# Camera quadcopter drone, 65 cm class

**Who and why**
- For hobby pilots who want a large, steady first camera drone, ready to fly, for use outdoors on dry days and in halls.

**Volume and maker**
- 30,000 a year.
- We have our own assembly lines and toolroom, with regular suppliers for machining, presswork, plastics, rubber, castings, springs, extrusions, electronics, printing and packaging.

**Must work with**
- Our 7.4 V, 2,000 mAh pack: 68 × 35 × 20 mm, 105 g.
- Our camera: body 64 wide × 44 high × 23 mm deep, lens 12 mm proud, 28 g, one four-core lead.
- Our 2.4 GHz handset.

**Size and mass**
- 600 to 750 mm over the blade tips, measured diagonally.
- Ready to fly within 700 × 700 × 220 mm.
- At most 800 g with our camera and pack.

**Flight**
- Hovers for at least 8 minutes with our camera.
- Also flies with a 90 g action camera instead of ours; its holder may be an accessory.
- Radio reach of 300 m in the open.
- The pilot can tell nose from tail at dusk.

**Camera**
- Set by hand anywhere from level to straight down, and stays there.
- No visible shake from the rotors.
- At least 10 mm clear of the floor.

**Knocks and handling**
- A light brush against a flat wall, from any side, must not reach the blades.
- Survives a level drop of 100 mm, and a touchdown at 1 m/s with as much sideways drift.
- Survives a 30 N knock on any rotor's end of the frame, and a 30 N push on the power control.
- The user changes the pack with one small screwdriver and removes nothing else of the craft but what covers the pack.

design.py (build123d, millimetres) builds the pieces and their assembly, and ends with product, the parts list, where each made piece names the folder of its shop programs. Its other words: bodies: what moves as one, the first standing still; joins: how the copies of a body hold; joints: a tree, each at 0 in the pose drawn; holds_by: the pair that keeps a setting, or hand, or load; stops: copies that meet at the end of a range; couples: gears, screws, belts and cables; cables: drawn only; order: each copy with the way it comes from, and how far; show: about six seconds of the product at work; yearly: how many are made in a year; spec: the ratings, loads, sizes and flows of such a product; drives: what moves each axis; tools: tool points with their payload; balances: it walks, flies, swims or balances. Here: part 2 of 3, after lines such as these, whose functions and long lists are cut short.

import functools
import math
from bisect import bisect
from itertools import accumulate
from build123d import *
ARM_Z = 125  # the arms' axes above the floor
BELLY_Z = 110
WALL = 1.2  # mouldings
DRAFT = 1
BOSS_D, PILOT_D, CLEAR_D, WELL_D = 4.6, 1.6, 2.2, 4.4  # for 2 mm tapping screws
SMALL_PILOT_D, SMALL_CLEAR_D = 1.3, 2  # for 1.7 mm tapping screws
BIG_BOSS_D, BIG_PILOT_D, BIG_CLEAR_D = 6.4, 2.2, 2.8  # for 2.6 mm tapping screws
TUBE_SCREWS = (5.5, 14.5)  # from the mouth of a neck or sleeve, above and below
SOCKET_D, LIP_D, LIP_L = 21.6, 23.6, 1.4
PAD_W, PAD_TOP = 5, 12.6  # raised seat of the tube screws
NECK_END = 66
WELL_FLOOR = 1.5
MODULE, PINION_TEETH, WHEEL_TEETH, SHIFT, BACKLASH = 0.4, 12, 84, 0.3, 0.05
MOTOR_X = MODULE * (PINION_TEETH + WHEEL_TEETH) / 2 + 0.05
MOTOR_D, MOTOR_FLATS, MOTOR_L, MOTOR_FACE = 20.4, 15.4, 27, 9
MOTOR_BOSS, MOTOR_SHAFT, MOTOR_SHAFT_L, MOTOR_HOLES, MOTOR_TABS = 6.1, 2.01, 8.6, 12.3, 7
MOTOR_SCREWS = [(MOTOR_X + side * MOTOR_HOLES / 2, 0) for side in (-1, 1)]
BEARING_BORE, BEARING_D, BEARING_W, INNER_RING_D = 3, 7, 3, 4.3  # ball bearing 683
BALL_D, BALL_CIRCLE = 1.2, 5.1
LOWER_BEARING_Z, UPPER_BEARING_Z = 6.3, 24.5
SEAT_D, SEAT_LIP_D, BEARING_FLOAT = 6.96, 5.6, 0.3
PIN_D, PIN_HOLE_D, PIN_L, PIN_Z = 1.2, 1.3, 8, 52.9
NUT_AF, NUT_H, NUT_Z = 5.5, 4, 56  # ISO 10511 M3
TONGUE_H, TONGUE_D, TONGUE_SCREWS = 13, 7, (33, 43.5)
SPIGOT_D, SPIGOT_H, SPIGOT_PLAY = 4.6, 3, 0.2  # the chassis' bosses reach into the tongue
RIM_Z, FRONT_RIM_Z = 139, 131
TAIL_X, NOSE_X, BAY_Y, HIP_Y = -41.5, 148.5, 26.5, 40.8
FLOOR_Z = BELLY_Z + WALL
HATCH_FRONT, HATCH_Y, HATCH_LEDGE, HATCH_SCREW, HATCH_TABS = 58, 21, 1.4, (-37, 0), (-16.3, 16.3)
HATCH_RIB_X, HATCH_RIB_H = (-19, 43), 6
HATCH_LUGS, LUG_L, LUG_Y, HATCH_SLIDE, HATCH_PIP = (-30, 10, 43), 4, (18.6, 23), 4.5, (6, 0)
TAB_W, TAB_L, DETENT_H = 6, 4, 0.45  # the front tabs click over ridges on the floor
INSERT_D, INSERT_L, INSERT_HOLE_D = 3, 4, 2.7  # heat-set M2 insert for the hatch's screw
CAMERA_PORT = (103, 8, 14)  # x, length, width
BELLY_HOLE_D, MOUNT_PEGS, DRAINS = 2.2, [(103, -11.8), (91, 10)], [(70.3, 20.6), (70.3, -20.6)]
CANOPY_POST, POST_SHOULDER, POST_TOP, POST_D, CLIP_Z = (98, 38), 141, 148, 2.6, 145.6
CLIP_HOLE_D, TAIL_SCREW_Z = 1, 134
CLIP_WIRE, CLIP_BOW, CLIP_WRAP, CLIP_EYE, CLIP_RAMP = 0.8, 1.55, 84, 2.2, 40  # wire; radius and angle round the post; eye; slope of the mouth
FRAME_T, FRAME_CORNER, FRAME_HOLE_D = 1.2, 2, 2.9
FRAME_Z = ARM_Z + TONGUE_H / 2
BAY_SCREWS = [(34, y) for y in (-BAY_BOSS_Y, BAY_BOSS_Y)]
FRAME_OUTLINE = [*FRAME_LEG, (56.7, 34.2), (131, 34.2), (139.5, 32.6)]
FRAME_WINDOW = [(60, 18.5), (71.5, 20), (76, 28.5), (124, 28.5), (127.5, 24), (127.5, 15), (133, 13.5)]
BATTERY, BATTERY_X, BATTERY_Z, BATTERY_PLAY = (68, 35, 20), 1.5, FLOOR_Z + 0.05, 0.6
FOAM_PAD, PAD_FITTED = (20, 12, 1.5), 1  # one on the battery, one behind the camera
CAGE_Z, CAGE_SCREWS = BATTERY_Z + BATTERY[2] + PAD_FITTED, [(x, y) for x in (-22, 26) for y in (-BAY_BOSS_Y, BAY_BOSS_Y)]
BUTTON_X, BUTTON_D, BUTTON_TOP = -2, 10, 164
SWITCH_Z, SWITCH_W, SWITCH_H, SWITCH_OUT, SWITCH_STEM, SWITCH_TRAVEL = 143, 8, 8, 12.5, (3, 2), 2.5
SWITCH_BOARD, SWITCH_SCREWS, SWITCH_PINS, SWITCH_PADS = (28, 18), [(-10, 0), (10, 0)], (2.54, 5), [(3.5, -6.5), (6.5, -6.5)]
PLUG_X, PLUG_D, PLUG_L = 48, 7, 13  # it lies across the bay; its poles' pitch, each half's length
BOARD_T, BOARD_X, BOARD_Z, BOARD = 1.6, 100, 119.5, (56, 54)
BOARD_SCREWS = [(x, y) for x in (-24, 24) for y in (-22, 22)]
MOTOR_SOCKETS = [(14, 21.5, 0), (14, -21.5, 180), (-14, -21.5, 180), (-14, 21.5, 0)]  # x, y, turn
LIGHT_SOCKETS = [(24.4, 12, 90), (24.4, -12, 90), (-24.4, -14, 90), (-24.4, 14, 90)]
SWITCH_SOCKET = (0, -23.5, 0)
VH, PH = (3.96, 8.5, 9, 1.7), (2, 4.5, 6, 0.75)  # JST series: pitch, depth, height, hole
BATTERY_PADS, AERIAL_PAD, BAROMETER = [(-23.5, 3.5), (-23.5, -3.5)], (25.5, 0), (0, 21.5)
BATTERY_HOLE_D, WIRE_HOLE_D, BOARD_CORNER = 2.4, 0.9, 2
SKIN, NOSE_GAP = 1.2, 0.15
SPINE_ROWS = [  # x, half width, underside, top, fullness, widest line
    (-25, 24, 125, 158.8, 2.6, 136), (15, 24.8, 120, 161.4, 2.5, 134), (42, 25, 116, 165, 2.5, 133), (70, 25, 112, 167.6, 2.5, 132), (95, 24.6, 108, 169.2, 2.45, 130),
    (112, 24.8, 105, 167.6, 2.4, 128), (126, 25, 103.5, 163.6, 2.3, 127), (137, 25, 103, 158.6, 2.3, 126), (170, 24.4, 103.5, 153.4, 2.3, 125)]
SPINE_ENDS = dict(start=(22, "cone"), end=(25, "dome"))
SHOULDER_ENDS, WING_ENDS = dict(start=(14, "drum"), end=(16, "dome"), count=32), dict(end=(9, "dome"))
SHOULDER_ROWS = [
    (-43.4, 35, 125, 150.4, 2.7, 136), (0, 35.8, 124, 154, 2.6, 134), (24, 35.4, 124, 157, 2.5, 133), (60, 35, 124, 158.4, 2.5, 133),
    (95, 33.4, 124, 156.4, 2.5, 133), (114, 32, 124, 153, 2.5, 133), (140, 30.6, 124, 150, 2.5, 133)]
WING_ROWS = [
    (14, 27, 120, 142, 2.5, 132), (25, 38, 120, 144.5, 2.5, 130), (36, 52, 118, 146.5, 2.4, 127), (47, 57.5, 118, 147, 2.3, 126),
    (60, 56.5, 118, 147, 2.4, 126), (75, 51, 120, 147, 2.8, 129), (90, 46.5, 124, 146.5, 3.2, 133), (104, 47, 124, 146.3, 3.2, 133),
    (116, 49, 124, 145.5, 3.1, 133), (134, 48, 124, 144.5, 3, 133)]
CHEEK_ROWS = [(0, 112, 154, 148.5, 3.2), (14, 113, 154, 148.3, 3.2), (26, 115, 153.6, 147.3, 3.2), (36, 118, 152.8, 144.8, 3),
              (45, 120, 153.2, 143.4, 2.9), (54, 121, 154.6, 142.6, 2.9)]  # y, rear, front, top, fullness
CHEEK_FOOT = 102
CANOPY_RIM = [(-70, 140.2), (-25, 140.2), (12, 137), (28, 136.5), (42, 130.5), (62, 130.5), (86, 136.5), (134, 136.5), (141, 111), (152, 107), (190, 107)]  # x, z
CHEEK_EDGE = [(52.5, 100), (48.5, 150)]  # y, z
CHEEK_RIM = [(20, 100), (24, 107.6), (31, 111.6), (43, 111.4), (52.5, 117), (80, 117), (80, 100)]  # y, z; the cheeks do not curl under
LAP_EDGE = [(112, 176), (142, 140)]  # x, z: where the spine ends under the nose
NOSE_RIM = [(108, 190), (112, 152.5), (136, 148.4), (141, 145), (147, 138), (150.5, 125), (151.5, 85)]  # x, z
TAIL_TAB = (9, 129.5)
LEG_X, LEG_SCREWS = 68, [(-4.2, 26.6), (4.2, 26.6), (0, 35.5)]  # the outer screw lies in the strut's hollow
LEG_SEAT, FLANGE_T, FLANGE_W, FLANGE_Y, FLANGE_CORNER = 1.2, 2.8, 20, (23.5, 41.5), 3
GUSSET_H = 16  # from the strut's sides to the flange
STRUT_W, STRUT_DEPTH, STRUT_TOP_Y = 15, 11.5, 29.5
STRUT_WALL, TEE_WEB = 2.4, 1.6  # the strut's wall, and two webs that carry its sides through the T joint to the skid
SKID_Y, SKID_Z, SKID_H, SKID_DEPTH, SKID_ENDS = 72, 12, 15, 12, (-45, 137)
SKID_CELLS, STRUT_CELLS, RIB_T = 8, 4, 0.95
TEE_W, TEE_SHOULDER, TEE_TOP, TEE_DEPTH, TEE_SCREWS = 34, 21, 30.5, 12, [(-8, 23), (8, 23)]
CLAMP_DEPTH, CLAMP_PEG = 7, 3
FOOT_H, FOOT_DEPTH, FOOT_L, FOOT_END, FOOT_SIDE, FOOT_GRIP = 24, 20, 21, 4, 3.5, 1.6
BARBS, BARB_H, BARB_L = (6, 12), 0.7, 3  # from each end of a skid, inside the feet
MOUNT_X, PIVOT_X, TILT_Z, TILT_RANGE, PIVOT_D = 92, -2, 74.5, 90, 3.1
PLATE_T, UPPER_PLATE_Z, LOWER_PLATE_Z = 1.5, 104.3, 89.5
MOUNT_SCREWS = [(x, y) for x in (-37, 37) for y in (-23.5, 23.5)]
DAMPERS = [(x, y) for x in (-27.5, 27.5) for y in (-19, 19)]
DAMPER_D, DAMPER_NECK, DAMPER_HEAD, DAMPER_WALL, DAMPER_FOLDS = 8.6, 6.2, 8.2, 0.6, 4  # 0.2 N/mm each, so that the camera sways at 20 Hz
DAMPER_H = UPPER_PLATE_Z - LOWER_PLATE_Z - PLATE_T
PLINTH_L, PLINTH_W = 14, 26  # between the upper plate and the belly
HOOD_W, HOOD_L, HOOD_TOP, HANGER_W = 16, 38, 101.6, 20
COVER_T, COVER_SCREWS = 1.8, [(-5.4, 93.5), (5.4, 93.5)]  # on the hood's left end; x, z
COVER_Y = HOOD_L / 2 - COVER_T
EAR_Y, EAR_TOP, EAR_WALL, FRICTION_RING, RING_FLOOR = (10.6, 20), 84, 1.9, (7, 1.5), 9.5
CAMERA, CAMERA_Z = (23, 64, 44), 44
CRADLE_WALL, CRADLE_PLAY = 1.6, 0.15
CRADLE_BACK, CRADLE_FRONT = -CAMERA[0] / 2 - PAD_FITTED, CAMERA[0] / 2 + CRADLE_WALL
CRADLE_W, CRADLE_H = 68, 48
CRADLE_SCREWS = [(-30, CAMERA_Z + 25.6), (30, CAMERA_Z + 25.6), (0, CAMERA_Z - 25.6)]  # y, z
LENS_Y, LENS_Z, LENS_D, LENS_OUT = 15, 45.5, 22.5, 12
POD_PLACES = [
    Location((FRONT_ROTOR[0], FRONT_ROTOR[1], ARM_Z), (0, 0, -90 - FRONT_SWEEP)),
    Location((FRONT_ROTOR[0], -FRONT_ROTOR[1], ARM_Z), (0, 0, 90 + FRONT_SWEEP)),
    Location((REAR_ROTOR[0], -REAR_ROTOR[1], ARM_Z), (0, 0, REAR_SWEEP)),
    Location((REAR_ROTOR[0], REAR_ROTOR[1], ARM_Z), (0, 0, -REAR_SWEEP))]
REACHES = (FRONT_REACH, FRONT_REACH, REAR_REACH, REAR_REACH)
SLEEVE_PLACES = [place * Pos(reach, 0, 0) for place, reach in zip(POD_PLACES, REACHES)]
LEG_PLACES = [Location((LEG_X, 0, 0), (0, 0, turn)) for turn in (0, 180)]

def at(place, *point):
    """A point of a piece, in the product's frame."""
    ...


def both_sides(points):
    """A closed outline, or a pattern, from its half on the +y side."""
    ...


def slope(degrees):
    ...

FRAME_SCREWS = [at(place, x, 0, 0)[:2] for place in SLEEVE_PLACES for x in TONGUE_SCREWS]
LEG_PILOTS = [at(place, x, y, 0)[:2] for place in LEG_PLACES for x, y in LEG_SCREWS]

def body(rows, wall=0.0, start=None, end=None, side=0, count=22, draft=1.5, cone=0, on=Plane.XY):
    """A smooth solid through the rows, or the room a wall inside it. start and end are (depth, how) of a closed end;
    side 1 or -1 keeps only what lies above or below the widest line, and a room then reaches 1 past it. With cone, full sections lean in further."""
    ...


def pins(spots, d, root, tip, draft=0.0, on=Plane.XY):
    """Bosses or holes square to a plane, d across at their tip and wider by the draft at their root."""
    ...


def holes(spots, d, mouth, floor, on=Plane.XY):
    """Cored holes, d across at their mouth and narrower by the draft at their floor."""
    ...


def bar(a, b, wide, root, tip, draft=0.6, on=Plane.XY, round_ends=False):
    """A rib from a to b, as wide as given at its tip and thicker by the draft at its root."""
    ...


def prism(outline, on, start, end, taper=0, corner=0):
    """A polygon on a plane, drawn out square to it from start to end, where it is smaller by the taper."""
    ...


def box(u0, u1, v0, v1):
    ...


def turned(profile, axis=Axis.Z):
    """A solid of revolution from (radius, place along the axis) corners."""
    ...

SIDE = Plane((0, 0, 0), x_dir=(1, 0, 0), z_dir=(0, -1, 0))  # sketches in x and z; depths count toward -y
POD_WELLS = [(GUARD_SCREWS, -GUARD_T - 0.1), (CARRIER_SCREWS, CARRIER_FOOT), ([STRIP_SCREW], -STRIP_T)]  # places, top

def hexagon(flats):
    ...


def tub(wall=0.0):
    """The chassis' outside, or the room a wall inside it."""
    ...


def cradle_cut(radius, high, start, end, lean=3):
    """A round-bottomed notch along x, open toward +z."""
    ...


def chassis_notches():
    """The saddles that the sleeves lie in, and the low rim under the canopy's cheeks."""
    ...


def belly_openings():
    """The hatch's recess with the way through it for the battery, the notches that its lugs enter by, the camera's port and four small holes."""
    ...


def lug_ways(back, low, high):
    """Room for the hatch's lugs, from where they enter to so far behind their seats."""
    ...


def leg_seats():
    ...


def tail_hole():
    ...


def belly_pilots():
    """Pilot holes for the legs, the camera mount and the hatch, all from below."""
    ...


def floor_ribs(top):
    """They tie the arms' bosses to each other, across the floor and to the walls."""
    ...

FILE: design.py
def chassis_moulding():
    board_screws = [(BOARD_X + x, y) for x, y in BOARD_SCREWS]
    mount_screws = [(MOUNT_X + x, y) for x, y in MOUNT_SCREWS]
    post_x, post_y = CANOPY_POST
    seat = ARM_Z - TONGUE_H / 2  # of the arms' tongues
    with BuildPart() as fittings:
        add(prism(box(TAIL_X, 50, -BAY_Y, BAY_Y), Plane.XY, BELLY_Z + 0.8, FLOOR_Z + 1.3))  # the ledge round the hatch
        add(bar((TAIL_X, 0), HATCH_SCREW, 2 * INSERT_D, FLOOR_Z, FLOOR_Z + INSERT_L + 2.2, round_ends=True))
        add(bar((TAIL_X, 0), (TAIL_X + 6.8, 0), 3.8, FLOOR_Z, TAIL_SCREW_Z + 2.6, 0.5))
        for spots, top in ((CAGE_SCREWS, CAGE_Z), (BAY_SCREWS, FRAME_Z)):
            for x, y in spots:
                add(bar((x, y), (x, 1.2 * y), BOSS_D - 0.6, FLOOR_Z, top, 0.5, round_ends=True))
        for side in (1, -1):
            add(bar((post_x - 3, side * (post_y + 0.5)), (post_x + 3, side * (post_y + 0.5)), 4, FLOOR_Z, RIM_Z - 1, 0.5))
            add(prism(box(LEG_X - FLANGE_W / 2 - 1.5, LEG_X + FLANGE_W / 2 + 1.5, side * (FLANGE_Y[0] - 1.5), side * 45), Plane.XY, BELLY_Z + 0.8, FLOOR_Z + LEG_SEAT))
            add(prism(box(49, HATCH_FRONT, side * (HATCH_Y + 0.1), side * 30), Plane.XY, BELLY_Z + 0.8, FLOOR_Z + LEG_SEAT))  # over the camera mount's rear posts
        add(floor_ribs(seat - 0.4))
        add(tub(WALL / 2), mode=Mode.INTERSECT)
    with BuildPart() as chassis:
        add(tub())
        add(tub(WALL), mode=Mode.SUBTRACT)
        add(fittings.part)
        add(pins(FRAME_SCREWS, BIG_BOSS_D, FLOOR_Z, seat, 0.6) + pins(FRAME_SCREWS, SPIGOT_D - 0.2, seat, seat + SPIGOT_H, 2))
        add(pins(board_screws, BOSS_D, FLOOR_Z, BOARD_Z, 0.6))
        add(pins(LEG_PILOTS, BOSS_D, FLOOR_Z, seat - 0.2, 0.6))
        add([bar(a, b, 2.6, FLOOR_Z, seat - 0.6) for a in LEG_PILOTS for b in FRAME_SCREWS + board_screws if math.dist(a, b) < 6.5])  # ribs lead the legs' load to the arms
        add(pins(mount_screws, BOSS_D, BELLY_Z, UPPER_PLATE_Z + PLATE_T, DRAFT))
        for side in (1, -1):
            add(bar((post_x - 1.2, side * post_y), (post_x + 1.2, side * post_y), 2.9, RIM_Z - 1, POST_SHOULDER, DRAFT, round_ends=True))
            add(pins([(post_x, side * post_y)], POST_D, POST_SHOULDER, POST_TOP, 0.6))
        ridge = [(HATCH_FRONT + x, FLOOR_Z + z) for x, z in ((0, 0), (0.8, DETENT_H), (1.7, DETENT_H), (2.5, 0))]
        add([prism(ridge, SIDE, y - TAB_W / 2, y + TAB_W / 2) for y in HATCH_TABS])
        add(chassis_notches() + belly_openings() + leg_seats() + lug_ways(0, FLOOR_Z, FLOOR_Z + 1.4) + tail_hole(), mode=Mode.SUBTRACT)
        add(holes(FRAME_SCREWS, BIG_PILOT_D, seat + SPIGOT_H, FLOOR_Z + 1) + holes(board_screws, PILOT_D, BOARD_Z, FLOOR_Z + 1), mode=Mode.SUBTRACT)
        add(holes(CAGE_SCREWS, PILOT_D, CAGE_Z, CAGE_Z - 7) + holes(BAY_SCREWS, PILOT_D, FRAME_Z, FRAME_Z - 7) + belly_pilots(), mode=Mode.SUBTRACT)
    return chassis.part


def make_chassis():
    x, y = CANOPY_POST
    with BuildPart() as chassis:
        add(chassis_moulding())
        add(pins([(y, CLIP_Z), (-y, CLIP_Z)], CLIP_HOLE_D, x - 3, x + 3, on=Plane.YZ), mode=Mode.SUBTRACT)
    return chassis.part


def make_battery_hatch():
    """Six lugs carry the battery on the chassis' floor, and two tabs click shut; the screw only secures it."""
    over, (inner, outer) = DETENT_H + 0.1, LUG_Y
    tab = [(HATCH_FRONT + x, FLOOR_Z + z) for x, z in (
        (-5, 0), (-0.2, 0), (-0.2, over), (1.6, over), (2.5, 0.05), (3.1, 0.05), (TAB_L, over), (TAB_L, over + WALL), (-3, over + WALL))]
    with BuildPart() as hatch:
        add(prism(box(TAIL_X + 0.6, HATCH_FRONT - 0.2, -HATCH_Y + 0.2, HATCH_Y - 0.2), Plane.XY, BELLY_Z, FLOOR_Z + 0.05, corner=1))
        add([prism(tab, SIDE, y - TAB_W / 2, y + TAB_W / 2) for y in HATCH_TABS])
        for x in HATCH_LUGS:
            rear, front, low, high = x - LUG_L / 2, x + LUG_L / 2, FLOOR_Z + 0.1, FLOOR_Z + 0.1 + WALL
            for side in (1, -1):
                add(prism(box(rear, front, side * inner, side * (HATCH_Y - 0.2)), Plane.XY, FLOOR_Z, high))
                add(prism([(rear, low), (front - 0.8, low), (front, low + 0.3), (front, high), (rear, high)], SIDE, side * (HATCH_Y - 0.2), side * outer))
        add(pins([HATCH_PIP], 2.6, BELLY_Z, BELLY_Z - 0.5, 10))
        for side in (1, -1):  # two ribs stiffen it and guide the battery
            (rear, front), y = HATCH_RIB_X, side * (BATTERY[1] / 2 + BATTERY_PLAY + 0.6)
            add(bar((rear, y), (front, y), 1.05, FLOOR_Z, FLOOR_Z + HATCH_RIB_H))
        for x in (20, 38):
            add(bar((x, -5.5), (x, 5.5), 2.6, BELLY_Z, BELLY_Z - 1, 10))
        with BuildSketch(Plane.XY.offset(BELLY_Z)):  # thumb grip
            with BuildLine() as grip:
                ThreePointArc((-14, -11), (-17, 0), (-14, 11))
            SlotArc(grip.line.edge(), 1.4)
        extrude(amount=0.9, dir=(0, 0, -1))
        add(pins([HATCH_SCREW], CLEAR_D, BELLY_Z, FLOOR_Z + 1), mode=Mode.SUBTRACT)
    return hatch.part


def make_battery_cage():
    long, wide, _ = BATTERY
    rear, front, top = BATTERY_X - long / 2 - BATTERY_PLAY, BATTERY_X + long / 2 + BATTERY_PLAY, CAGE_Z + WALL
    posts = [(BUTTON_X + x, y) for x, y in SWITCH_SCREWS]
    with BuildPart() as cage:
        with BuildSketch(Plane.XY.offset(CAGE_Z)):
            Polygon(*box(rear - 1.4, front + 1.6, -wide / 2 - 2.2, wide / 2 + 2.2), align=None)
            with Locations([(x, 0.92 * y) for x, y in CAGE_SCREWS]):
                SlotOverall(7.6, 5.6, rotation=90)
            with Locations([(x, y) for x in (-10, 14) for y in (-10.5, 10.5)]):
                RectangleRounded(15, 8, 2, mode=Mode.SUBTRACT)
            with Locations((-25, 0), (28, 0)):
                RectangleRounded(8, 20, 2, mode=Mode.SUBTRACT)
        extrude(amount=WALL)
        for side in (1, -1):
            y = side * (wide / 2 + BATTERY_PLAY + 0.7)
            add(bar((rear + 2, y), (front - 2, y), 1.2, CAGE_Z, CAGE_Z - 12))
            add(bar((front + 0.75, side * 10.5), (front + 0.75, side * 16.5), 1.2, CAGE_Z, CAGE_Z - 12))
            add(bar((rear - 0.7, side * 6), (rear - 0.7, side * 16.5), 1.1, CAGE_Z, CAGE_Z - 10))
        add(bar(*posts, 1.2, top, top + 5))  # these ribs take a finger's push on the button
        add([bar((x, -wide / 2 - 1.4), (x, wide / 2 + 1.4), 1.2, top, top + 5) for x in (-1.2, 4)])
        add(pins(posts, BOSS_D, top, SWITCH_Z - BOARD_T, 0.6))
        add(holes(posts, PILOT_D, SWITCH_Z, top + 1) + pins(CAGE_SCREWS, CLEAR_D, CAGE_Z, top), mode=Mode.SUBTRACT)
    return cage.part


def make_frame_plate():
    with BuildPart() as plate:
        add(prism(both_sides(FRAME_OUTLINE), Plane.XY, 0, FRAME_T, corner=FRAME_CORNER))
        add(prism(both_sides(FRAME_WINDOW), Plane.XY, 0, FRAME_T, corner=FRAME_CORNER), mode=Mode.SUBTRACT)
        add(pins(FRAME_SCREWS, FRAME_HOLE_D, 0, FRAME_T) + pins(BAY_SCREWS, CLEAR_D, 0, FRAME_T), mode=Mode.SUBTRACT)
    return plate.part


@functools.cache
def spine(wall=0.0):
    return body([(x, -w, w, z0, z1, n, mid) for x, w, z0, z1, n, mid in SPINE_ROWS], wall, count=36, **SPINE_ENDS)


@functools.cache
def cheeks(wall=0.0):
    rows = [(-y, *rest) for y, *rest in reversed(CHEEK_ROWS[1:])] + CHEEK_ROWS
    return body([(y, -front, -rear, CHEEK_FOOT - 8, top, n, CHEEK_FOOT - 3) for y, rear, front, top, n in rows], wall, count=16, on=Plane.XY.rotated((0, 0, 90)))


@functools.cache
def canopy_bulk(wall=0.0):
    """Spine, shoulders, wings and cheeks as one solid, or the room a wall inside it."""
    (x0, z0), (x1, z1) = LAP_EDGE
    with BuildPart() as bulk:
        add(spine(wall))
        add(prism([(x0, z0), (x1, z1), (x1, 90), (190, 90), (190, z0)], SIDE, -50, 50), mode=Mode.SUBTRACT)
        for rows, ends in ((SHOULDER_ROWS, SHOULDER_ENDS), (WING_ROWS, WING_ENDS)):
            add(body([(x, -w, w, z0, z1, n, mid) for x, w, z0, z1, n, mid in rows], wall, **ends))
        add(cheeks(wall))
    return bulk.part


@functools.cache
def under_canopy():
    """All that lies below the canopy's rim, with arches for the rear sleeves."""
    with BuildPart() as below:
        add(prism([*CANOPY_RIM, (CANOPY_RIM[-1][0], 80), (CANOPY_RIM[0][0], 80)], SIDE, -80, 80))
        arch = Pos(0, 0, 3) * Rot(180, 0, 0) * cradle_cut(LIP_D / 2 + 0.4, 20, -12, 17.5)
        add([place * arch for place in SLEEVE_PLACES[2:]])
        add([prism([(side * y, z) for y, z in CHEEK_RIM], Plane.YZ, 130, 189) for side in (1, -1)])
    return below.part


def beside_cheeks():
    (y0, z0), (y1, z1) = CHEEK_EDGE
    return [prism([(side * y0, z0), (side * y1, z1), (side * 80, z1), (side * 80, z0)], Plane.YZ, 116, 190) for side in (1, -1)]


def canopy_pads():
    return pins(both_sides([CANOPY_POST]), 6.4, POST_SHOULDER, CLIP_Z - 0.7, 3)


def canopy_holes():
    return pins([(BUTTON_X, 0)], BUTTON_D + 1, 170, 150, 0.6) + pins(both_sides([CANOPY_POST]), POST_D + 0.4, POST_TOP, POST_SHOULDER - 2)


def tail_tab():
    wide, low = TAIL_TAB
    outside = TAIL_X - 0.1 - 1.5
    return prism([(outside, low), (TAIL_X - 0.1, low), (TAIL_X + 0.02, 144.6), (outside + 0.2, 141.8)], SIDE, -wide / 2, wide / 2)


def tab_hole():
    return pins([(0, TAIL_SCREW_Z)], CLEAR_D, TAIL_X - 5, TAIL_X + 1, on=Plane.YZ)


def make_canopy():
    with BuildPart() as canopy:
        add(canopy_bulk())
        add([under_canopy(), *beside_cheeks()], mode=Mode.SUBTRACT)
        add(canopy_bulk(SKIN), mode=Mode.SUBTRACT)
        add(canopy_pads() + [tail_tab()])
        add(canopy_holes() + tab_hole(), mode=Mode.SUBTRACT)
    return canopy.part


def behind_nose():
    return prism([*NOSE_RIM, (-60, NOSE_RIM[-1][1]), (-60, NOSE_RIM[0][1])], SIDE, -60, 60)


def make_nose_cover():
    """Its chin curls under, so it is drawn forward out of a mould of its own, and glued over the spine and to the cheeks."""
    with BuildPart() as nose:
        add(spine(-NOSE_GAP - SKIN))
        add(behind_nose(), mode=Mode.SUBTRACT)
        add(cheeks(-0.05), mode=Mode.SUBTRACT)
        add(spine(-NOSE_GAP), mode=Mode.SUBTRACT)
    return nose.part


def make_button():
    stem_top, radius = SWITCH_Z + SWITCH_OUT, BUTTON_D / 2
    foot, flange, (long, wide) = stem_top - 1.7, stem_top - 0.5, SWITCH_STEM  # the flange keeps it on the stem, under the canopy
    with BuildPart() as button:
        add(turned([(0, BUTTON_TOP), (radius - 1, BUTTON_TOP), (radius - 0.2, BUTTON_TOP - 0.8), (radius, flange + 1.2), (radius + 1.5, flange + 1.2), (radius + 1.5, flange),
                    (radius - 1.1, flange), (radius - 1.25, BUTTON_TOP - 1.4), (0, BUTTON_TOP - 1.4)]))
        add(bar((-0.5, 0), (0.5, 0), wide + 2.1, BUTTON_TOP - 1.2, foot, round_ends=True))
        add(prism(box(-long / 2 + 0.015, long / 2 - 0.015, -wide / 2 + 0.015, wide / 2 - 0.015), Plane.XY, foot, stem_top), mode=Mode.SUBTRACT)  # tight on the switch's stem
        add(bar((-0.5, 0), (0.5, 0), wide - 0.5, stem_top, BUTTON_TOP - 1.4, 0.6, round_ends=True), mode=Mode.SUBTRACT)
    return button.part


# Legs

def dee(wide, deep, back=0.0):
    """A D section: its flat side lies on the sketch's x axis (or so far behind it), and it bulges toward +y."""
    lean = 1.5
    radius = (wide / 2 - deep * slope(lean)) / (1 / math.cos(math.radians(lean)) - slope(lean))
    edge = Vector(radius, 0).rotate(Axis.Z, lean) + Vector(0, deep - radius)
    foot = wide / 2 + back * slope(lean)
    with BuildSketch() as shape:
        with BuildLine():
            ThreePointArc((edge.X, edge.Y), (0, deep), (-edge.X, edge.Y))
            Polyline((-edge.X, edge.Y), (-foot, -back), (foot, -back), (edge.X, edge.Y))
        make_face()
    return shape.sketch


def dee_bar(wide, deep, start, end, back=0.0):
    """A D section along x, flat toward -y, whose ends lean by the draft."""
    with BuildPart() as piece:
        extrude(Plane((start, 0, 0), x_dir=(0, 0, -1), z_dir=(1, 0, 0)) * dee(wide, deep, back), end - start, dir=(1, 0, 0))
        lean = (deep + 1) * slope(DRAFT)
        add(prism([(start, -back), (end, -back), (end - lean, deep + 1), (start + lean, deep + 1)], Plane.XY, -wide, wide), mode=Mode.INTERSECT)
    return piece.part


def skid_bulk(wall=0.0):
    return dee_bar(SKID_H - 2 * wall, SKID_DEPTH - wall, SKID_ENDS[0] + wall, SKID_ENDS[1] - wall, back=bool(wall))


def barb(x, way):
    """A saw tooth round the skid, which slopes toward its end."""
    with BuildPart() as tooth:
        loft([Plane((x + way * along, 0, 0), x_dir=(0, 0, -1), z_dir=(1, 0, 0)) * dee(SKID_H + 2 * high, SKID_DEPTH + high)
              for along, high in ((-0.4, -0.2), (0, BARB_H), (BARB_L, -0.2))], ruled=True)
    return tooth.part


def make_skid():
    """Its flat, ribbed side lies on y = 0."""
    start, end = SKID_ENDS
    cell, half = (LEG_X - start) / 5, SKID_H / 2
    with BuildPart() as ribs:
        for k in range(SKID_CELLS):
            x = start + k * cell
            for side in (1, -1):
                add(bar((x, side * half), (x + cell, -side * half), RIB_T, -SKID_DEPTH, 0, 0.5, SIDE))
            if k:
                add(bar((x, -half), (x, half), RIB_T, -SKID_DEPTH, 0, 0.5, SIDE))
        add(pins([(LEG_X, 0)], CLAMP_PEG + 2.4, -SKID_DEPTH, 0, 0.5, SIDE))
        add(skid_bulk(WALL / 2), mode=Mode.INTERSECT)
    with BuildPart() as skid:
        add(skid_bulk())
        add([barb(x, way) for step in BARBS for x, way in ((start + step, -1), (end - step, 1))])
        add(skid_bulk(WALL), mode=Mode.SUBTRACT)
        add(ribs.part)
        add(pins([(LEG_X, 0)], CLAMP_PEG + 0.1, 0, -SKID_DEPTH + 2, on=SIDE), mode=Mode.SUBTRACT)
    return skid.part


STRUT_TOP = BELLY_Z + LEG_SEAT - FLANGE_T
STRUT_LEAN = (SKID_Y - STRUT_TOP_Y) / (STRUT_TOP - TEE_TOP)


def strut_y(z):
    """Where the strut's open side lies at a height."""
    return SKID_Y - (z - TEE_TOP) * STRUT_LEAN


def strut_bulk(wall=0.0):
    low, high = TEE_TOP - 0.6 - bool(wall), STRUT_TOP + 0.3
    with BuildPart() as shank:
        face = (Pos(0, strut_y(low), low) * dee(STRUT_W - 2 * wall, STRUT_DEPTH - 1.15 * wall, back=2 * bool(wall))).face()
        add(Solid.extrude(face, (0, strut_y(high) - strut_y(low), high - low)))
        if wall:
            split(bisect_by=Plane((0, STRUT_TOP_Y, STRUT_TOP), z_dir=(0, slope(DRAFT), 1)), keep=Keep.BOTTOM)
            split(bisect_by=Plane((0, SKID_Y, TEE_TOP - WALL + wall), z_dir=(0, -slope(DRAFT), 1)), keep=Keep.TOP)  # the T joint's roof runs through
    return shank.part


def tee_outline(low, wall=0.0):
    """The T joint seen from the side, in x and z."""
    half = [(TEE_W / 2 - wall, low), (TEE_W / 2 - wall, TEE_SHOULDER - wall / 2), (STRUT_W / 2 + 1.5 - wall / 2, TEE_TOP - wall)]
    return [*half, *((-x, z) for x, z in reversed(half))]


def tee_room(wall=WALL):
    return prism(tee_outline(SKID_Z + 4, wall), SIDE, -SKID_Y + 1, -SKID_Y - TEE_DEPTH + wall, DRAFT)


def skid_seat():
    return Pos(0, SKID_Y, SKID_Z) * dee_bar(SKID_H + 0.1, SKID_DEPTH, -TEE_W / 2 - 4, TEE_W / 2 + 4, back=1)


def flange():
    """Its underside has draft to both sides of the strut's open face."""
    inner, outer = FLANGE_Y
    top, lean = STRUT_TOP + FLANGE_T, slope(DRAFT)
    with BuildPart() as plate:
        add(prism([(inner, top), (inner, STRUT_TOP + (STRUT_TOP_Y - inner) * lean), (STRUT_TOP_Y, STRUT_TOP), (outer, STRUT_TOP + (outer - STRUT_TOP_Y) * lean), (outer, top)],
                  Plane.YZ, -FLANGE_W / 2, FLANGE_W / 2))
        fillet(plate.edges().filter_by(Axis.Z), FLANGE_CORNER)
    return plate.part


def flange_holes():
    return pins(LEG_SCREWS, CLEAR_D, STRUT_TOP - 0.3, STRUT_TOP + FLANGE_T, 0.6)


def gusset(side):
    """It carries one side wall of the strut on to the flange's inner edge."""
    inner, top, low = FLANGE_Y[0] + 0.6, STRUT_TOP + 0.3, STRUT_TOP - GUSSET_H
    middle = side * (STRUT_W - WALL) / 2
    with BuildPart() as web:
        add(prism([(inner, top), (strut_y(top), top), (strut_y(low), low)], Plane.YZ, middle - 1, middle + 1))
        across = Plane((0, STRUT_TOP_Y, STRUT_TOP), x_dir=(1, 0, 0), z_dir=(0, -1, -STRUT_LEAN))
        add(bar((middle, -2 * GUSSET_H), (middle, GUSSET_H), WALL - 0.2, 0, STRUT_TOP_Y - inner, 0.8, across), mode=Mode.INTERSECT)
    return web.part


def make_strut():
    cell, half = (STRUT_TOP - GUSSET_H - TEE_TOP) / STRUT_CELLS, STRUT_W / 2  # the ribs leave room for a driver to the outer screw
    with BuildPart() as ribs:
        for k in range(STRUT_CELLS):
            z, side = TEE_TOP + k * cell, (-1) ** k
            depth = (-strut_y(z) - STRUT_DEPTH, -strut_y(z + cell) + 1)
            add(bar((-side * half, z), (side * half, z + cell), RIB_T, *depth, 0.5, SIDE))
        add(strut_bulk(WALL / 2), mode=Mode.INTERSECT)
        add(strut_bulk(), mode=Mode.INTERSECT)
    with BuildPart() as strut:
        add(strut_bulk())
        add(prism(tee_outline(SKID_Z), SIDE, -SKID_Y, -SKID_Y - TEE_DEPTH, DRAFT))
        add(Pos(0, SKID_Y, SKID_Z) * dee_bar(SKID_H + 3.2, SKID_DEPTH + 1.6, -TEE_W / 2, TEE_W / 2))
        add([strut_bulk(STRUT_WALL), tee_room()], mode=Mode.SUBTRACT)
        add([ribs.part, flange(), gusset(1), gusset(-1)])
        for side in (1, -1):
            x = side * (STRUT_W - STRUT_WALL) / 2
            add(bar((x, SKID_Z), (x, TEE_TOP - 0.6), TEE_WEB, -SKID_Y - TEE_DEPTH + 0.6, -SKID_Y - 0.1, 0.6, SIDE))
        add(pins(TEE_SCREWS, BIG_CLEAR_D + 2.4, -SKID_Y - TEE_DEPTH + 0.6, -SKID_Y - 0.1, 0.6, SIDE))
        add(skid_seat(), mode=Mode.SUBTRACT)
        add(pins(TEE_SCREWS, BIG_CLEAR_D, -SKID_Y, -SKID_Y - TEE_DEPTH, 0.6, SIDE), mode=Mode.SUBTRACT)
        add(flange_holes(), mode=Mode.SUBTRACT)
    return strut.part


def clamp_bulk(wall=0.0):
    return prism(tee_outline(SKID_Z - SKID_H / 2 - 1.7 + wall, wall), SIDE, -SKID_Y, -SKID_Y + CLAMP_DEPTH - wall, 5)


def make_skid_clamp():
    low = SKID_Z - SKID_H / 2 - 1.7
    with BuildPart() as clamp:
        add(clamp_bulk())
        add(clamp_bulk(WALL), mode=Mode.SUBTRACT)
        add(pins(TEE_SCREWS, BIG_BOSS_D - 1, -SKID_Y + CLAMP_DEPTH - 1, -SKID_Y, 0.6, SIDE))
        add(pins([(0, SKID_Z)], CLAMP_PEG + 1, -SKID_Y + CLAMP_DEPTH - 1, -SKID_Y, 0.6, SIDE) + pins([(0, SKID_Z)], CLAMP_PEG - 0.1, -SKID_Y, -SKID_Y - 4, 0.6, SIDE))
        add(prism([(SKID_Y - 2, low + 0.8), (SKID_Y - 2, low - 1.3), (SKID_Y, low - 1.4), (SKID_Y + 5, low - 1.3), (SKID_Y + 5, low - 0.05), (SKID_Y, low), (SKID_Y, low + 0.8)],
                  Plane.YZ, -TEE_W / 4, TEE_W / 4))  # a lip under the saddle
        add(holes(TEE_SCREWS, BIG_PILOT_D, -SKID_Y, -SKID_Y + CLAMP_DEPTH, SIDE), mode=Mode.SUBTRACT)
    return clamp.part


def make_foot():
    """Its mouth lies on x = 0 and looks toward -x."""
    across = Plane((0, 0, 0), x_dir=(0, 0, -1), z_dir=(1, 0, 0))
    with BuildPart() as foot:
        extrude(Pos(0, -FOOT_SIDE, 0) * (across * dee(FOOT_H, FOOT_DEPTH)), FOOT_L, dir=(1, 0, 0))
        fillet(foot.faces().sort_by(Axis.X)[-1].edges() + foot.edges().filter_by(Axis.X).group_by(Axis.Y)[0], 1.5)
        extrude(Pos(0, FOOT_GRIP / 2, 0) * (across * dee(SKID_H - FOOT_GRIP, SKID_DEPTH - FOOT_GRIP)), FOOT_L - FOOT_END, dir=(1, 0, 0), mode=Mode.SUBTRACT)
    return foot.part


# Camera mount

def hanger_plate(z, spots, window):
    """A waisted plate with an arm to each of the spots."""
    with BuildPart() as plate:
        with BuildSketch(Plane.XY.offset(z)):
            RectangleRounded(46, 30, 4)
            for x, y in spots:
                with Locations(Location((0.7 * x, 0.7 * y), math.degrees(math.atan2(y, x)))):
                    SlotCenterToCenter(0.6 * math.hypot(x, y), 6.4)
            with Locations(DAMPERS):
                Circle(DAMPER_D / 2 + 1)
                Circle(DAMPER_NECK / 2, mode=Mode.SUBTRACT)
            with Locations((window, 0)):
                RectangleRounded(9, 18, 3, mode=Mode.SUBTRACT)
        extrude(amount=PLATE_T)
    return plate.part


def make_upper_hanger():
    top, pegs = UPPER_PLATE_Z + PLATE_T, [(x - MOUNT_X, y) for x, y in MOUNT_PEGS]
    corners = box(-PLINTH_L / 2 - 1, PLINTH_L / 2 - 1, -PLINTH_W / 2, PLINTH_W / 2)
    with BuildPart() as plate:
        add(hanger_plate(UPPER_PLATE_Z, MOUNT_SCREWS, CAMERA_PORT[0] - MOUNT_X + 1))
        add([bar(a, b, 1, top, BELLY_Z - 0.1, DRAFT) for a, b in zip(corners, corners[1:] + corners[:1])])
        add(pins(pegs, BELLY_HOLE_D - 0.4, top, FLOOR_Z, DRAFT))
        add(pins(MOUNT_SCREWS, CLEAR_D, UPPER_PLATE_Z, BELLY_Z), mode=Mode.SUBTRACT)
    return plate.part


def hood(wall=0.0):
    """The barrel-roofed housing on the lower plate, or the room in it."""
    return Pos(0, 0, LOWER_PLATE_Z) * Rot(0, 0, 90) * Rot(90, 0, 0) * dee_bar(HOOD_W - 2 * wall, HOOD_TOP - LOWER_PLATE_Z - wall, wall - HOOD_L / 2, HOOD_L / 2 - wall)


def past_cover(level=COVER_Y):
    """All round the hood's left end that lies beyond a level."""
    return prism(box(-HOOD_W, HOOD_W, LOWER_PLATE_Z - 1, HOOD_TOP + 1), SIDE, -level, -HOOD_L)


def hood_pocket():
    """The hollow behind the cover, and the pilot holes in its two bosses."""
    wall, floor = PLATE_T, HANGER_W / 2 - 0.5
    with BuildPart() as pocket:
        end = SIDE.offset(-COVER_Y) * Pos(0, LOWER_PLATE_Z + wall) * dee(HOOD_W - 2 * wall, HOOD_TOP - LOWER_PLATE_Z - 2 * wall)
        extrude(end, COVER_Y - floor, taper=DRAFT)
        add([bar((x, z), (x, LOWER_PLATE_Z), 3.4, -floor, -COVER_Y, DRAFT, SIDE, round_ends=True) for x, z in COVER_SCREWS], mode=Mode.SUBTRACT)
    return [pocket.part, *holes(COVER_SCREWS, SMALL_PILOT_D + 0.06, -COVER_Y, -COVER_Y + 5.2, SIDE)]


def make_hood_cover():
    with BuildPart() as cover:
        extrude(SIDE.offset(-COVER_Y) * Pos(0, LOWER_PLATE_Z) * dee(HOOD_W, HOOD_TOP - LOWER_PLATE_Z), -COVER_T)
        chamfer(cover.faces().sort_by(Axis.Y)[-1].edges(), 0.3)
        add(pins(COVER_SCREWS, SMALL_CLEAR_D, -COVER_Y, -HOOD_L / 2, on=SIDE), mode=Mode.SUBTRACT)
    return cover.part

def make_lower_hanger():
    top = CAMERA_Z + CRADLE_H / 2  # of the cradle
    radius, lean = HOOD_W / 2, (LOWER_PLATE_Z - top) * slope(0.6)
    swing = TILT_Z - top - 0.2  # from the pivot to the cradle's roof
    with BuildPart() as tongue:
        with BuildSketch(SIDE):
            with BuildLine():
                RadiusArc((PIVOT_X, top + 0.5), (-radius + lean, TILT_Z - 0.3), swing - 0.3)
                Polyline((-radius + lean, TILT_Z - 0.3), (-radius, LOWER_PLATE_Z), (radius, LOWER_PLATE_Z), (radius - lean, top), (radius - 3, top), (PIVOT_X, top + 0.5))
            make_face()
        extrude(amount=HANGER_W / 2 + 1, both=True)
        add(prism(box(-20, 20, -HANGER_W / 2 - 0.15, HANGER_W / 2 + 0.15), Plane.XY, LOWER_PLATE_Z, top, 0.6), mode=Mode.INTERSECT)
    with BuildPart() as hanger:
        add(hanger_plate(LOWER_PLATE_Z, DAMPERS, 15))
        add([hood(), tongue.part])
        add(bar((PIVOT_X - swing, 0), (-radius + 1, 0), 12, LOWER_PLATE_Z, TILT_Z + 8))  # stops the camera when it looks straight down
        add([hanger_cores(), past_cover(), *hood_pocket()], mode=Mode.SUBTRACT)
        add(pivot_seat(1) + pivot_seat(-1), mode=Mode.SUBTRACT)
    return hanger.part


def pivot_seat(side):
    """The pivot hole in one wall of the tongue, and the recess for a friction ring."""
    bore, cord = FRICTION_RING
    return pins([(PIVOT_X, TILT_Z)], PIVOT_D, -side * 30, -side * 6, on=SIDE) + pins([(PIVOT_X, TILT_Z)], bore + 2 * cord + 0.2, -side * 30, -side * RING_FLOOR, on=SIDE)


def hanger_cores():
    """The hollows of the tongue and of the hood's right end, both open downward."""
    radius, inner = HOOD_W / 2, HANGER_W / 2 - 1.9
    roof = Pos(0, 0, -0.01) * hood(1.8)
    with BuildPart() as cores:
        add(prism(box(-radius + 1.5, radius - 1.5, -inner, inner), Plane.XY, TILT_Z - 10, LOWER_PLATE_Z + 0.5, 0.6))
        add(roof & prism(box(-10, 10, -inner + 0.25, inner - 0.25), Plane.XY, LOWER_PLATE_Z - 1, HOOD_TOP, 0.6))
        add(roof & prism(box(-10, 10, -HANGER_W / 2 - 0.3, -30), Plane.XY, LOWER_PLATE_Z - 1, HOOD_TOP, 0.6))
    return cores.part


def bellows(radius, ends):
    """A solid whose side runs in equal arcs, from a root of this radius at the bottom to one at the top; ends: its corners below the folds."""
    pitch, swing = DAMPER_H / DAMPER_FOLDS, (DAMPER_D - DAMPER_NECK) / 4
    bend = ((pitch / 4) ** 2 + swing ** 2) / (2 * swing)  # in the middle of the wall
    half, root = math.degrees(math.asin(pitch / 4 / bend)), (DAMPER_NECK - DAMPER_WALL) / 2
    with BuildPart() as solid:
        with BuildSketch(Plane.XZ):
            with BuildLine():
                for k in range(DAMPER_FOLDS):
                    CenterArc((root + bend, k * pitch), bend - radius + root, 180, -half)
                    CenterArc((root + 2 * swing - bend, (k + 0.5) * pitch), bend + radius - root, -half, 2 * half)
                    CenterArc((root + bend, (k + 1) * pitch), bend - radius + root, 180, half)
                corners = [(radius, 0), *ends]
                Polyline(*corners, *((r, DAMPER_H - z) for r, z in reversed(corners)))
            make_face()
        revolve(axis=Axis.Z)
    return solid.part


def damper_core():
    bore = DAMPER_NECK / 2 - DAMPER_WALL
    return bellows(bore, [(bore, -PLATE_T - 3), (0, -PLATE_T - 3)])


def make_damper():
    """Hollow bellows between two necks; it stands on the lower plate's top face."""
    neck, head = DAMPER_NECK / 2, DAMPER_HEAD / 2
    with BuildPart() as damper:
        add(bellows(neck, [(neck, -PLATE_T), (head, -PLATE_T), (head, -PLATE_T - 0.8), (neck, -PLATE_T - 1.7), (0, -PLATE_T - 1.7)]))
        add(damper_core(), mode=Mode.SUBTRACT)
    return damper.part


def cradle_room():
    _, wide, high = CAMERA
    half_w, half_h = wide / 2 + CRADLE_PLAY + 0.25, high / 2 + CRADLE_PLAY + 0.25
    return prism(box(-half_w, half_w, CAMERA_Z - half_h, CAMERA_Z + half_h), Plane.YZ, CRADLE_BACK, CRADLE_FRONT - CRADLE_WALL, 0.6, 2)


def cradle_windows():
    """A window on each side and one over the shutter button, all open toward the back."""
    with BuildPart() as windows:
        for on, start, end, wide, middle, reach, corner in ((SIDE, 28, 40, 40, CAMERA_Z, 8, 7), (SIDE, -40, -28, 40, CAMERA_Z, 8, 7),
                                                            (Plane.XY, CAMERA_Z + 20, CAMERA_Z + 26, 5.6, 24, 5, 2)):
            lean = 24 * slope(DRAFT)
            outline = [(-16, middle - wide / 2 - lean), (reach, middle - wide / 2), (reach, middle + wide / 2), (-16, middle + wide / 2 + lean)]
            with BuildSketch(on.offset(start)) as shape:
                Polygon(*outline, align=None)
                fillet(shape.vertices().group_by(Axis.X)[-1], corner)
            extrude(amount=end - start)
    return windows.part


def ear_cores():
    """Both ears are cored from behind. In the right one, two ribs hold the lock nut by its flats."""
    low, high, slot = CAMERA_Z + CRADLE_H / 2 + 0.05, EAR_TOP - 1.6, NUT_AF / 2 + 0.15
    pockets = [(1, low, high), (-1, low, TILT_Z - slot - WALL), (-1, TILT_Z - slot, TILT_Z + slot), (-1, TILT_Z + slot + WALL, high)]
    return [prism(box(side * (EAR_Y[0] + EAR_WALL), side * (EAR_Y[1] - EAR_WALL + 0.3), z0, z1), Plane.YZ, -HOOD_W / 2, HOOD_W / 2 - 1.5, 0.6) for side, z0, z1 in pockets]


def ear_holes():
    """The pivot hole through the inner walls of both ears, and the way in for its screw on the left."""
    middle = sum(EAR_Y) / 2
    return pins([(PIVOT_X, TILT_Z)], PIVOT_D, -middle, middle, on=SIDE) + pins([(PIVOT_X, TILT_Z)], 6, -30, -middle, on=SIDE)


def cradle_pilots():
    return holes(CRADLE_SCREWS, PILOT_D, CRADLE_BACK, CRADLE_BACK + 5.8, Plane.YZ)


def make_cradle():
    top, half = CAMERA_Z + CRADLE_H / 2, CRADLE_W / 2
    with BuildPart() as cradle:
        add(prism(box(-half - 0.2, half + 0.2, top - CRADLE_H - 0.2, top + 0.2), Plane.YZ, CRADLE_BACK, CRADLE_FRONT, 0.6, 2))
        for side in (1, -1):
            add(prism(box(side * (EAR_Y[0] - 0.08), side * (EAR_Y[1] + 0.08), top - 1, EAR_TOP), Plane.YZ, -HOOD_W / 2, HOOD_W / 2, 0.6, 0.8))
        add(pins(CRADLE_SCREWS, BOSS_D, CRADLE_BACK, CRADLE_BACK + 7, 0.6, Plane.YZ))
        add([cradle_room(), cradle_windows(), *ear_cores()], mode=Mode.SUBTRACT)
        add(prism(box(-half + 3.5, half - 3.5, top - CRADLE_H + 4, top - 4), Plane.YZ, CRADLE_FRONT - 3, CRADLE_FRONT + 1, corner=5), mode=Mode.SUBTRACT)
        add(cradle_pilots() + ear_holes(), mode=Mode.SUBTRACT)
    return cradle.part


def make_cradle_back():
    with BuildPart() as back:
        with BuildSketch(Plane.YZ.offset(CRADLE_BACK)):
            with Locations((0, CAMERA_Z)):
                RectangleRounded(CRADLE_W, CRADLE_H, 2)
            with Locations(CRADLE_SCREWS):
                Circle(BOSS_D / 2 + 0.2)
                Circle(CLEAR_D / 2, mode=Mode.SUBTRACT)
            with Locations((-8, CAMERA_Z - 12), (-8, CAMERA_Z - 2)):
                Rectangle(7, 2.4, mode=Mode.SUBTRACT)
        extrude(amount=-WALL)
    return back.part


# Boards

def socket_pins(series, count):
    return [((k - (count - 1) / 2) * series[0], 0) for k in range(count)]


def on_board(x, y, turn):
    return Location((x, y, BOARD_T), (0, 0, turn))


CAMERA_SOCKET = Location((CAMERA_PORT[0] - BOARD_X, 0, 0), (0, 0, 90)) * Rot(180, 0, 0)  # under the board, over the port
SOCKETS = [*((on_board(*s), VH, 2) for s in MOTOR_SOCKETS), *((on_board(*s), PH, 2) for s in [*LIGHT_SOCKETS, SWITCH_SOCKET]), (CAMERA_SOCKET, PH, 4)]


def make_main_board():
    with BuildPart() as board:
        with BuildSketch():
            RectangleRounded(*BOARD, BOARD_CORNER)
            with Locations(BOARD_SCREWS):
                Circle(CLEAR_D / 2, mode=Mode.SUBTRACT)
            with Locations(BATTERY_PADS):
                Circle(BATTERY_HOLE_D / 2, mode=Mode.SUBTRACT)
            with Locations(AERIAL_PAD):
                Circle(WIRE_HOLE_D / 2, mode=Mode.SUBTRACT)
            for place, series, count in SOCKETS:
                with Locations([at(place, *pin, 0)[:2] for pin in socket_pins(series, count)]):
                    Circle(series[3] / 2, mode=Mode.SUBTRACT)
        extrude(amount=BOARD_T)
    return board.part


def make_switch_board():
    with BuildPart() as board:
        with BuildSketch():
            RectangleRounded(*SWITCH_BOARD, BOARD_CORNER)
            with Locations(SWITCH_SCREWS):
                Circle(CLEAR_D / 2, mode=Mode.SUBTRACT)
            with GridLocations(*SWITCH_PINS, 3, 2):
                Circle(WIRE_HOLE_D / 2, mode=Mode.SUBTRACT)
            with Locations(SWITCH_PADS):
                Circle(WIRE_HOLE_D / 2, mode=Mode.SUBTRACT)
        extrude(amount=BOARD_T)
    return board.part


# Bought parts

UP, DOWN = (Align.CENTER, Align.CENTER, Align.MIN), (Align.CENTER, Align.CENTER, Align.MAX)


def screw(d, length, head_d, head_h, point):
    """A cross-recessed pan head screw; its head bears on z = 0."""
    with BuildPart() as piece:
        add(turned([(0, -length), (d / 2 - point[0], -length), (d / 2, point[1] - length), (d / 2, 0), (head_d / 2, 0), (head_d / 2, 0.5 * head_h),
                    (0.42 * head_d, 0.8 * head_h), (0.3 * head_d, head_h), (0, head_h)]))
        for turn in (0, 90):
            with Locations(Location((0, 0, head_h), (0, 0, turn))):
                Box(0.55 * head_d, 0.14 * head_d, 0.6 * head_h, align=DOWN, mode=Mode.SUBTRACT)
    return piece.part


def tapping_screw(d, length):
    return screw(d, length, 1.9 * d, 0.83 * d, (0.4 * d, 0.8 * d))


def make_tube_screw():
    return tapping_screw(1.7, 6)


def make_short_screw():
    return tapping_screw(2, 6)


def make_pod_screw():
    return tapping_screw(2, 8)


def make_leg_screw():
    return tapping_screw(2, 8)


def make_guard_screw():
    return tapping_screw(2, 12)


def make_skid_screw():
    return tapping_screw(2.6, 18)


def make_frame_screw():
    return tapping_screw(2.6, 20)


def make_motor_screw():
    return screw(2, 4, 4, 1.6, (0.24, 0.24))


def make_hatch_screw():
    return screw(2, 5, 4, 1.6, (0.24, 0.24))


def make_hatch_insert():
    return ring(2, INSERT_D, INSERT_L, DOWN)


def make_tilt_screw():
    return screw(3, 30, 5.6, 2.4, (0.36, 0.36))


def make_lock_nut():
    with BuildPart() as nut:
        add(prism(hexagon(NUT_AF), Plane.XY, 0, 2.4))
        add(turned([(0, 2.4), (2.6, 2.4), (2.6, NUT_H - 0.4), (2.2, NUT_H), (0, NUT_H)]))
        Cylinder(1.5, 10, mode=Mode.SUBTRACT)
    return nut.part


def make_friction_ring():
    with BuildPart() as ring:
        Torus(sum(FRICTION_RING) / 2, FRICTION_RING[1] / 2)
    return ring.part


def ring(bore, outside, length, align=UP):
    with BuildPart() as piece:
        Cylinder(outside / 2, length, align=align)
        Cylinder(bore / 2, length, align=align, mode=Mode.SUBTRACT)
    return piece.part


def ball_track(d):
    with BuildPart() as track, Locations((0, 0, BEARING_W / 2)):
        Torus(BALL_CIRCLE / 2, d / 2)
    return track.part


def make_bearing_inner_ring():
    with BuildPart() as piece:
        add(ring(BEARING_BORE, INNER_RING_D, BEARING_W))
        add(ball_track(BALL_D + 0.04), mode=Mode.SUBTRACT)
    return piece.part


def make_bearing_outer_ring():
    with BuildPart() as piece:
        add([ring(INNER_RING_D + 0.04, BEARING_D, BEARING_W), ball_track(BALL_D)])
        add(pins([(0, 0)], SEAT_LIP_D, 0, 0.25) + pins([(0, 0)], SEAT_LIP_D, BEARING_W, BEARING_W - 0.25), mode=Mode.SUBTRACT)  # its shields lie back
    return piece.part


def make_cross_pin():
    with BuildPart() as pin:
        Cylinder(PIN_D / 2, PIN_L, align=UP)
        chamfer(pin.edges().filter_by(GeomType.CIRCLE), 0.12)
    return pin.part


def make_motor():
    with BuildPart() as motor:
        for top, length, less in ((0, MOTOR_L - 4, 0), (4 - MOTOR_L, 4, 0.6)):  # can, brush cap
            with BuildSketch(Plane.XY.offset(top)):
                Circle((MOTOR_D - less) / 2)
                Rectangle(MOTOR_D + 1, MOTOR_FLATS - less, mode=Mode.INTERSECT)
            extrude(amount=-length)
        fillet(motor.faces().sort_by(Axis.Z)[-1].edges(), 0.8)
        Cylinder(MOTOR_BOSS / 2, 1.4, align=UP)
        with Locations((0, 0, -MOTOR_L)):
            Cylinder(MOTOR_BOSS / 2, 1.5, align=DOWN)
            with Locations((MOTOR_TABS, 3), (MOTOR_TABS, -3)):
                Box(2, 0.4, 3, align=DOWN)
        add(pins([(0, 0)], MOTOR_SHAFT + 0.04, 2, -MOTOR_L + 1) + pins([(x - MOTOR_X, y) for x, y in MOTOR_SCREWS], 2, 0, -4), mode=Mode.SUBTRACT)
    return motor.part


def make_motor_shaft():
    with BuildPart() as shaft:
        add(pins([(0, 0)], MOTOR_SHAFT, -MOTOR_L + 1.1, MOTOR_SHAFT_L))
        chamfer(shaft.edges().group_by(Axis.Z)[-1], 0.2)
    return shaft.part


def make_battery():
    with BuildPart() as pack:
        Box(*BATTERY, align=UP)
        fillet(pack.edges(), 2.5)
    return pack.part


def make_battery_connector():
    """One of two like halves, which meet on x = 0. Each has one pin and one socket, so they join only the right way round."""
    poles = [(side * PLUG_D / 2, 0) for side in (1, -1)]
    with BuildPart() as half:
        add(pins(poles, PLUG_D - 0.2, 0, PLUG_L, on=Plane.YZ))
        add(prism(box(-PLUG_D / 2, PLUG_D / 2, -1.5, 1.5), Plane.YZ, 0, PLUG_L))
        for x in (0.4, 7, 9.2, 11.4):
            add(pins(poles, PLUG_D + 0.6, x, x + 1, on=Plane.YZ))
        add(pins(poles[:1], 4.04, 0, -6, on=Plane.YZ))
        add(pins(poles[1:], 4, 0, 6.3, on=Plane.YZ), mode=Mode.SUBTRACT)
    return half.part


def make_foam_pad():
    with BuildPart() as pad:
        Box(*FOAM_PAD, align=UP)
    return pad.part


def socket(series, count):
    """A shrouded, keyed header that stands on the board."""
    pitch, deep, high, hole = series
    with BuildPart() as header:
        Box(pitch * (count - 1) + 3.9, deep, high, align=UP)
        with Locations((0, 0, 1.5)):
            Box(pitch * (count - 1) + 2.9, deep - 1, high, align=UP, mode=Mode.SUBTRACT)
            with Locations((0, deep / 2)):
                Box(1.2, 2, high, align=UP, mode=Mode.SUBTRACT)
        add(pins(socket_pins(series, count), 0.7 * hole, 0, -3.2))
    return header.part


def plug(series, count):
    pitch, deep, high, _ = series
    with BuildPart() as housing:
        with Locations((0, 0, 1.5)):
            Box(pitch * (count - 1) + 2.94, deep - 0.96, high - 1.5, align=UP)
            with Locations((0, deep / 2 - 0.4)):
                Box(1.1, 0.8, high - 1.5, align=UP)
        with Locations((0, 0, high)):
            Box(pitch * (count - 1) + 3.9, deep - 0.6, 1.6, align=UP)
    return housing.part


def make_motor_socket():
    return socket(VH, 2)


def make_motor_plug():
    return plug(VH, 2)


def make_signal_socket():
    return socket(PH, 2)


def make_signal_plug():
    return plug(PH, 2)


def make_camera_socket():
    return socket(PH, 4)


def make_camera_plug():
    return plug(PH, 4)


def make_aerial():  # a quarter wave at 2.4 GHz
    with BuildPart() as wire:
        add(turned([(0, -1), (0.35, -1), (0.35, BOARD_T), (0.6, BOARD_T), (0.6, BOARD_T + 31), (0, BOARD_T + 31)]))
    return wire.part


def make_barometer_foam():
    with BuildPart() as foam:
        Box(6, 6, 4, align=UP)
        Box(3.2, 3.2, 1.4, align=UP, mode=Mode.SUBTRACT)
    return foam.part


def make_power_switch():
    long, wide = SWITCH_STEM
    with BuildPart() as switch:
        Box(SWITCH_W, SWITCH_W, SWITCH_H, align=UP)
        chamfer(switch.faces().sort_by(Axis.Z)[-1].edges(), 0.3)
        with Locations((0, 0, SWITCH_H)):
            Box(long + 0.2, wide + 0.2, 3, mode=Mode.SUBTRACT)
        with Locations((0, 0, SWITCH_H - 0.75)):
            Box(long + 1.2, wide + 1.2, SWITCH_TRAVEL + 1, align=DOWN, mode=Mode.SUBTRACT)
        with GridLocations(*SWITCH_PINS, 3, 2):
            Box(0.6, 0.3, 3.5, align=DOWN)
    return switch.part


def make_switch_stem():
    long, wide = SWITCH_STEM
    with BuildPart() as stem:
        with Locations((0, 0, SWITCH_H - 1.75)):
            Box(long + 1, wide + 1, 1, align=UP)
            Box(long, wide, SWITCH_OUT - SWITCH_H + 1.75, align=UP)
    return stem.part


def make_body_clip():
    """Its straight leg lies along x, through the post; its bow hugs the post."""
    bend, turn = 1, CLIP_WRAP / 2 + CLIP_RAMP
    with BuildPart() as clip:
        with BuildLine() as path:
            bow = CenterArc((0, 0), CLIP_BOW, 90 - CLIP_WRAP / 2, CLIP_WRAP)
            JernArc(bow @ 0, -(bow % 0), bend, turn)
            waist = JernArc(bow @ 1, bow % 1, bend, -turn)
            rise = CLIP_EYE * (1 + math.cos(math.radians(CLIP_RAMP))) - (waist @ 1).Y
            back = Line(waist @ 1, waist @ 1 + (waist % 1) * (rise / math.sin(math.radians(CLIP_RAMP))))
            eye = JernArc(back @ 1, back % 1, CLIP_EYE, 180 + CLIP_RAMP)
            leg = Line(eye @ 1, (4.5, 0))
        with BuildSketch(Plane(leg @ 1, z_dir=leg % 1)):
            Circle(CLIP_WIRE / 2)
        sweep(path=path.line)
    return clip.part


def make_camera():
    deep, wide, high = CAMERA
    with BuildPart() as camera:
        with Locations((0, 0, CAMERA_Z)):
            Box(deep, wide, high)
        fillet(camera.edges(), 2.5)
        with BuildSketch(Plane.YZ.offset(deep / 2)), Locations((-2, LENS_Z)):  # the oval panel round the lens
            SlotOverall(48, 21)
        extrude(amount=-0.4, mode=Mode.SUBTRACT)
        with Locations((-3, -wide / 2, CAMERA_Z + 1)):
            Box(11, 0.8, 16, mode=Mode.SUBTRACT)  # lid of the microSD slot
        add(pins([(LENS_Y, LENS_Z)], LENS_D, deep / 2 - 0.4, deep / 2 + 1, on=Plane.YZ), mode=Mode.SUBTRACT)
    return camera.part


def make_lens_barrel():
    face = CAMERA[0] / 2 - 0.4
    with BuildPart() as barrel:
        add(turned([(0, face), (LENS_D / 2, face), (LENS_D / 2, face + 6.4), (8.6, face + 6.4), (8.6, face + LENS_OUT - 1), (4.2, face + LENS_OUT - 3.4), (0, face + LENS_OUT - 3.4)], Axis.X))
        add(turned([(0, face), (3.4, face), (3.4, face + LENS_OUT - 2.8), (1.8, face + LENS_OUT - 2.2), (0, face + LENS_OUT - 2)], Axis.X))
    return barrel.part


def make_lens_ring():
    start, end, radius = CAMERA[0] / 2 + 6, CAMERA[0] / 2 + LENS_OUT, LENS_D / 2 - 0.2
    with BuildPart() as bezel:
        add(turned([(8.6, start), (radius, start), (radius, end - 0.8), (radius - 0.8, end), (9.2, end), (8.6, end - 1.4)], Axis.X))
        grooves = [tuple(Vector(radius, 0).rotate(Axis.Z, 10 * k))[:2] for k in range(36)]
        add(pins(grooves, 0.7, start, start + 3, on=Plane.YZ), mode=Mode.SUBTRACT)
    return bezel.part


# Places of the copies

FLIP = Rot(180, 0, 0)
MOUNT = Pos(MOUNT_X, 0, 0)
BOARD_PLACE, SWITCH_PLACE = Pos(BOARD_X, 0, BOARD_Z), Pos(BUTTON_X, 0, SWITCH_Z)
PLUG_Z = BATTERY_Z + PLUG_D / 2 + 0.3
MOTOR_PLACES = [place * Pos(MOTOR_X, 0, MOTOR_FACE) for place in POD_PLACES]
BEARING_PLACES = [place * Pos(0, 0, z) for place in POD_PLACES for z in (LOWER_BEARING_Z, UPPER_BEARING_Z)]
SKID_PLACES = [Pos(0, SKID_Y, SKID_Z), Pos(0, -SKID_Y, SKID_Z) * FLIP]
FOOT_PLACES = [place * end for place in SKID_PLACES for end in
               (Pos(SKID_ENDS[1] + FOOT_END - FOOT_L, 0, 0), Pos(SKID_ENDS[0] - FOOT_END + FOOT_L, 0, 0) * Rot(0, 180, 0))]
SOCKET_PLACES = [BOARD_PLACE * place for place, _, _ in SOCKETS]
TUBE_SCREW_PLACES = [place * turn * Pos(x, 0, PAD_TOP) for place, reach in zip(POD_PLACES, REACHES) for turn in (Rot(), FLIP)
                     for x in (*(NECK_END - s for s in TUBE_SCREWS), *(reach + s for s in TUBE_SCREWS))]
SHORT_SCREWS = {
    "board": [BOARD_PLACE * Pos(x, y, BOARD_T) for x, y in BOARD_SCREWS],
    "cage": [Pos(x, y, CAGE_Z + WALL) for x, y in CAGE_SCREWS],
    "switch": [SWITCH_PLACE * Pos(x, y, 0) for x, y in SWITCH_SCREWS],
    "tail": [Pos(TAIL_X - 1.55, 0, TAIL_SCREW_Z) * Rot(0, -90, 0)],
    "mount": [MOUNT * Pos(x, y, UPPER_PLATE_Z) * FLIP for x, y in MOUNT_SCREWS],
    "cradle": [MOUNT * Pos(CRADLE_BACK - WALL, y, z) * Rot(0, -90, 0) for y, z in CRADLE_SCREWS],
    "bay": [Pos(x, y, FRAME_Z + FRAME_T) for x, y in BAY_SCREWS]}
GUARD_SCREW_PLACES, CARRIER_SCREW_PLACES, STRIP_SCREW_PLACES = (
    [place * Pos(x, y, top - WELL_FLOOR) * FLIP for place in POD_PLACES for x, y in spots] for spots, top in POD_WELLS)
LEG_SCREW_PLACES = [place * Pos(x, y, STRUT_TOP - (y - STRUT_TOP_Y) * slope(DRAFT) - 0.01) * FLIP for place in LEG_PLACES for x, y in LEG_SCREWS]
COVER_SCREW_PLACES = [MOUNT * Pos(x, HOOD_L / 2, z) * Rot(-90, 0, 0) for x, z in COVER_SCREWS]
PINION_PLACE = Pos(0, 0, MOTOR_SHAFT_L) * FLIP * Rot(0, 0, 180 / PINION_TEETH)  # flush with the end of the motor's shaft
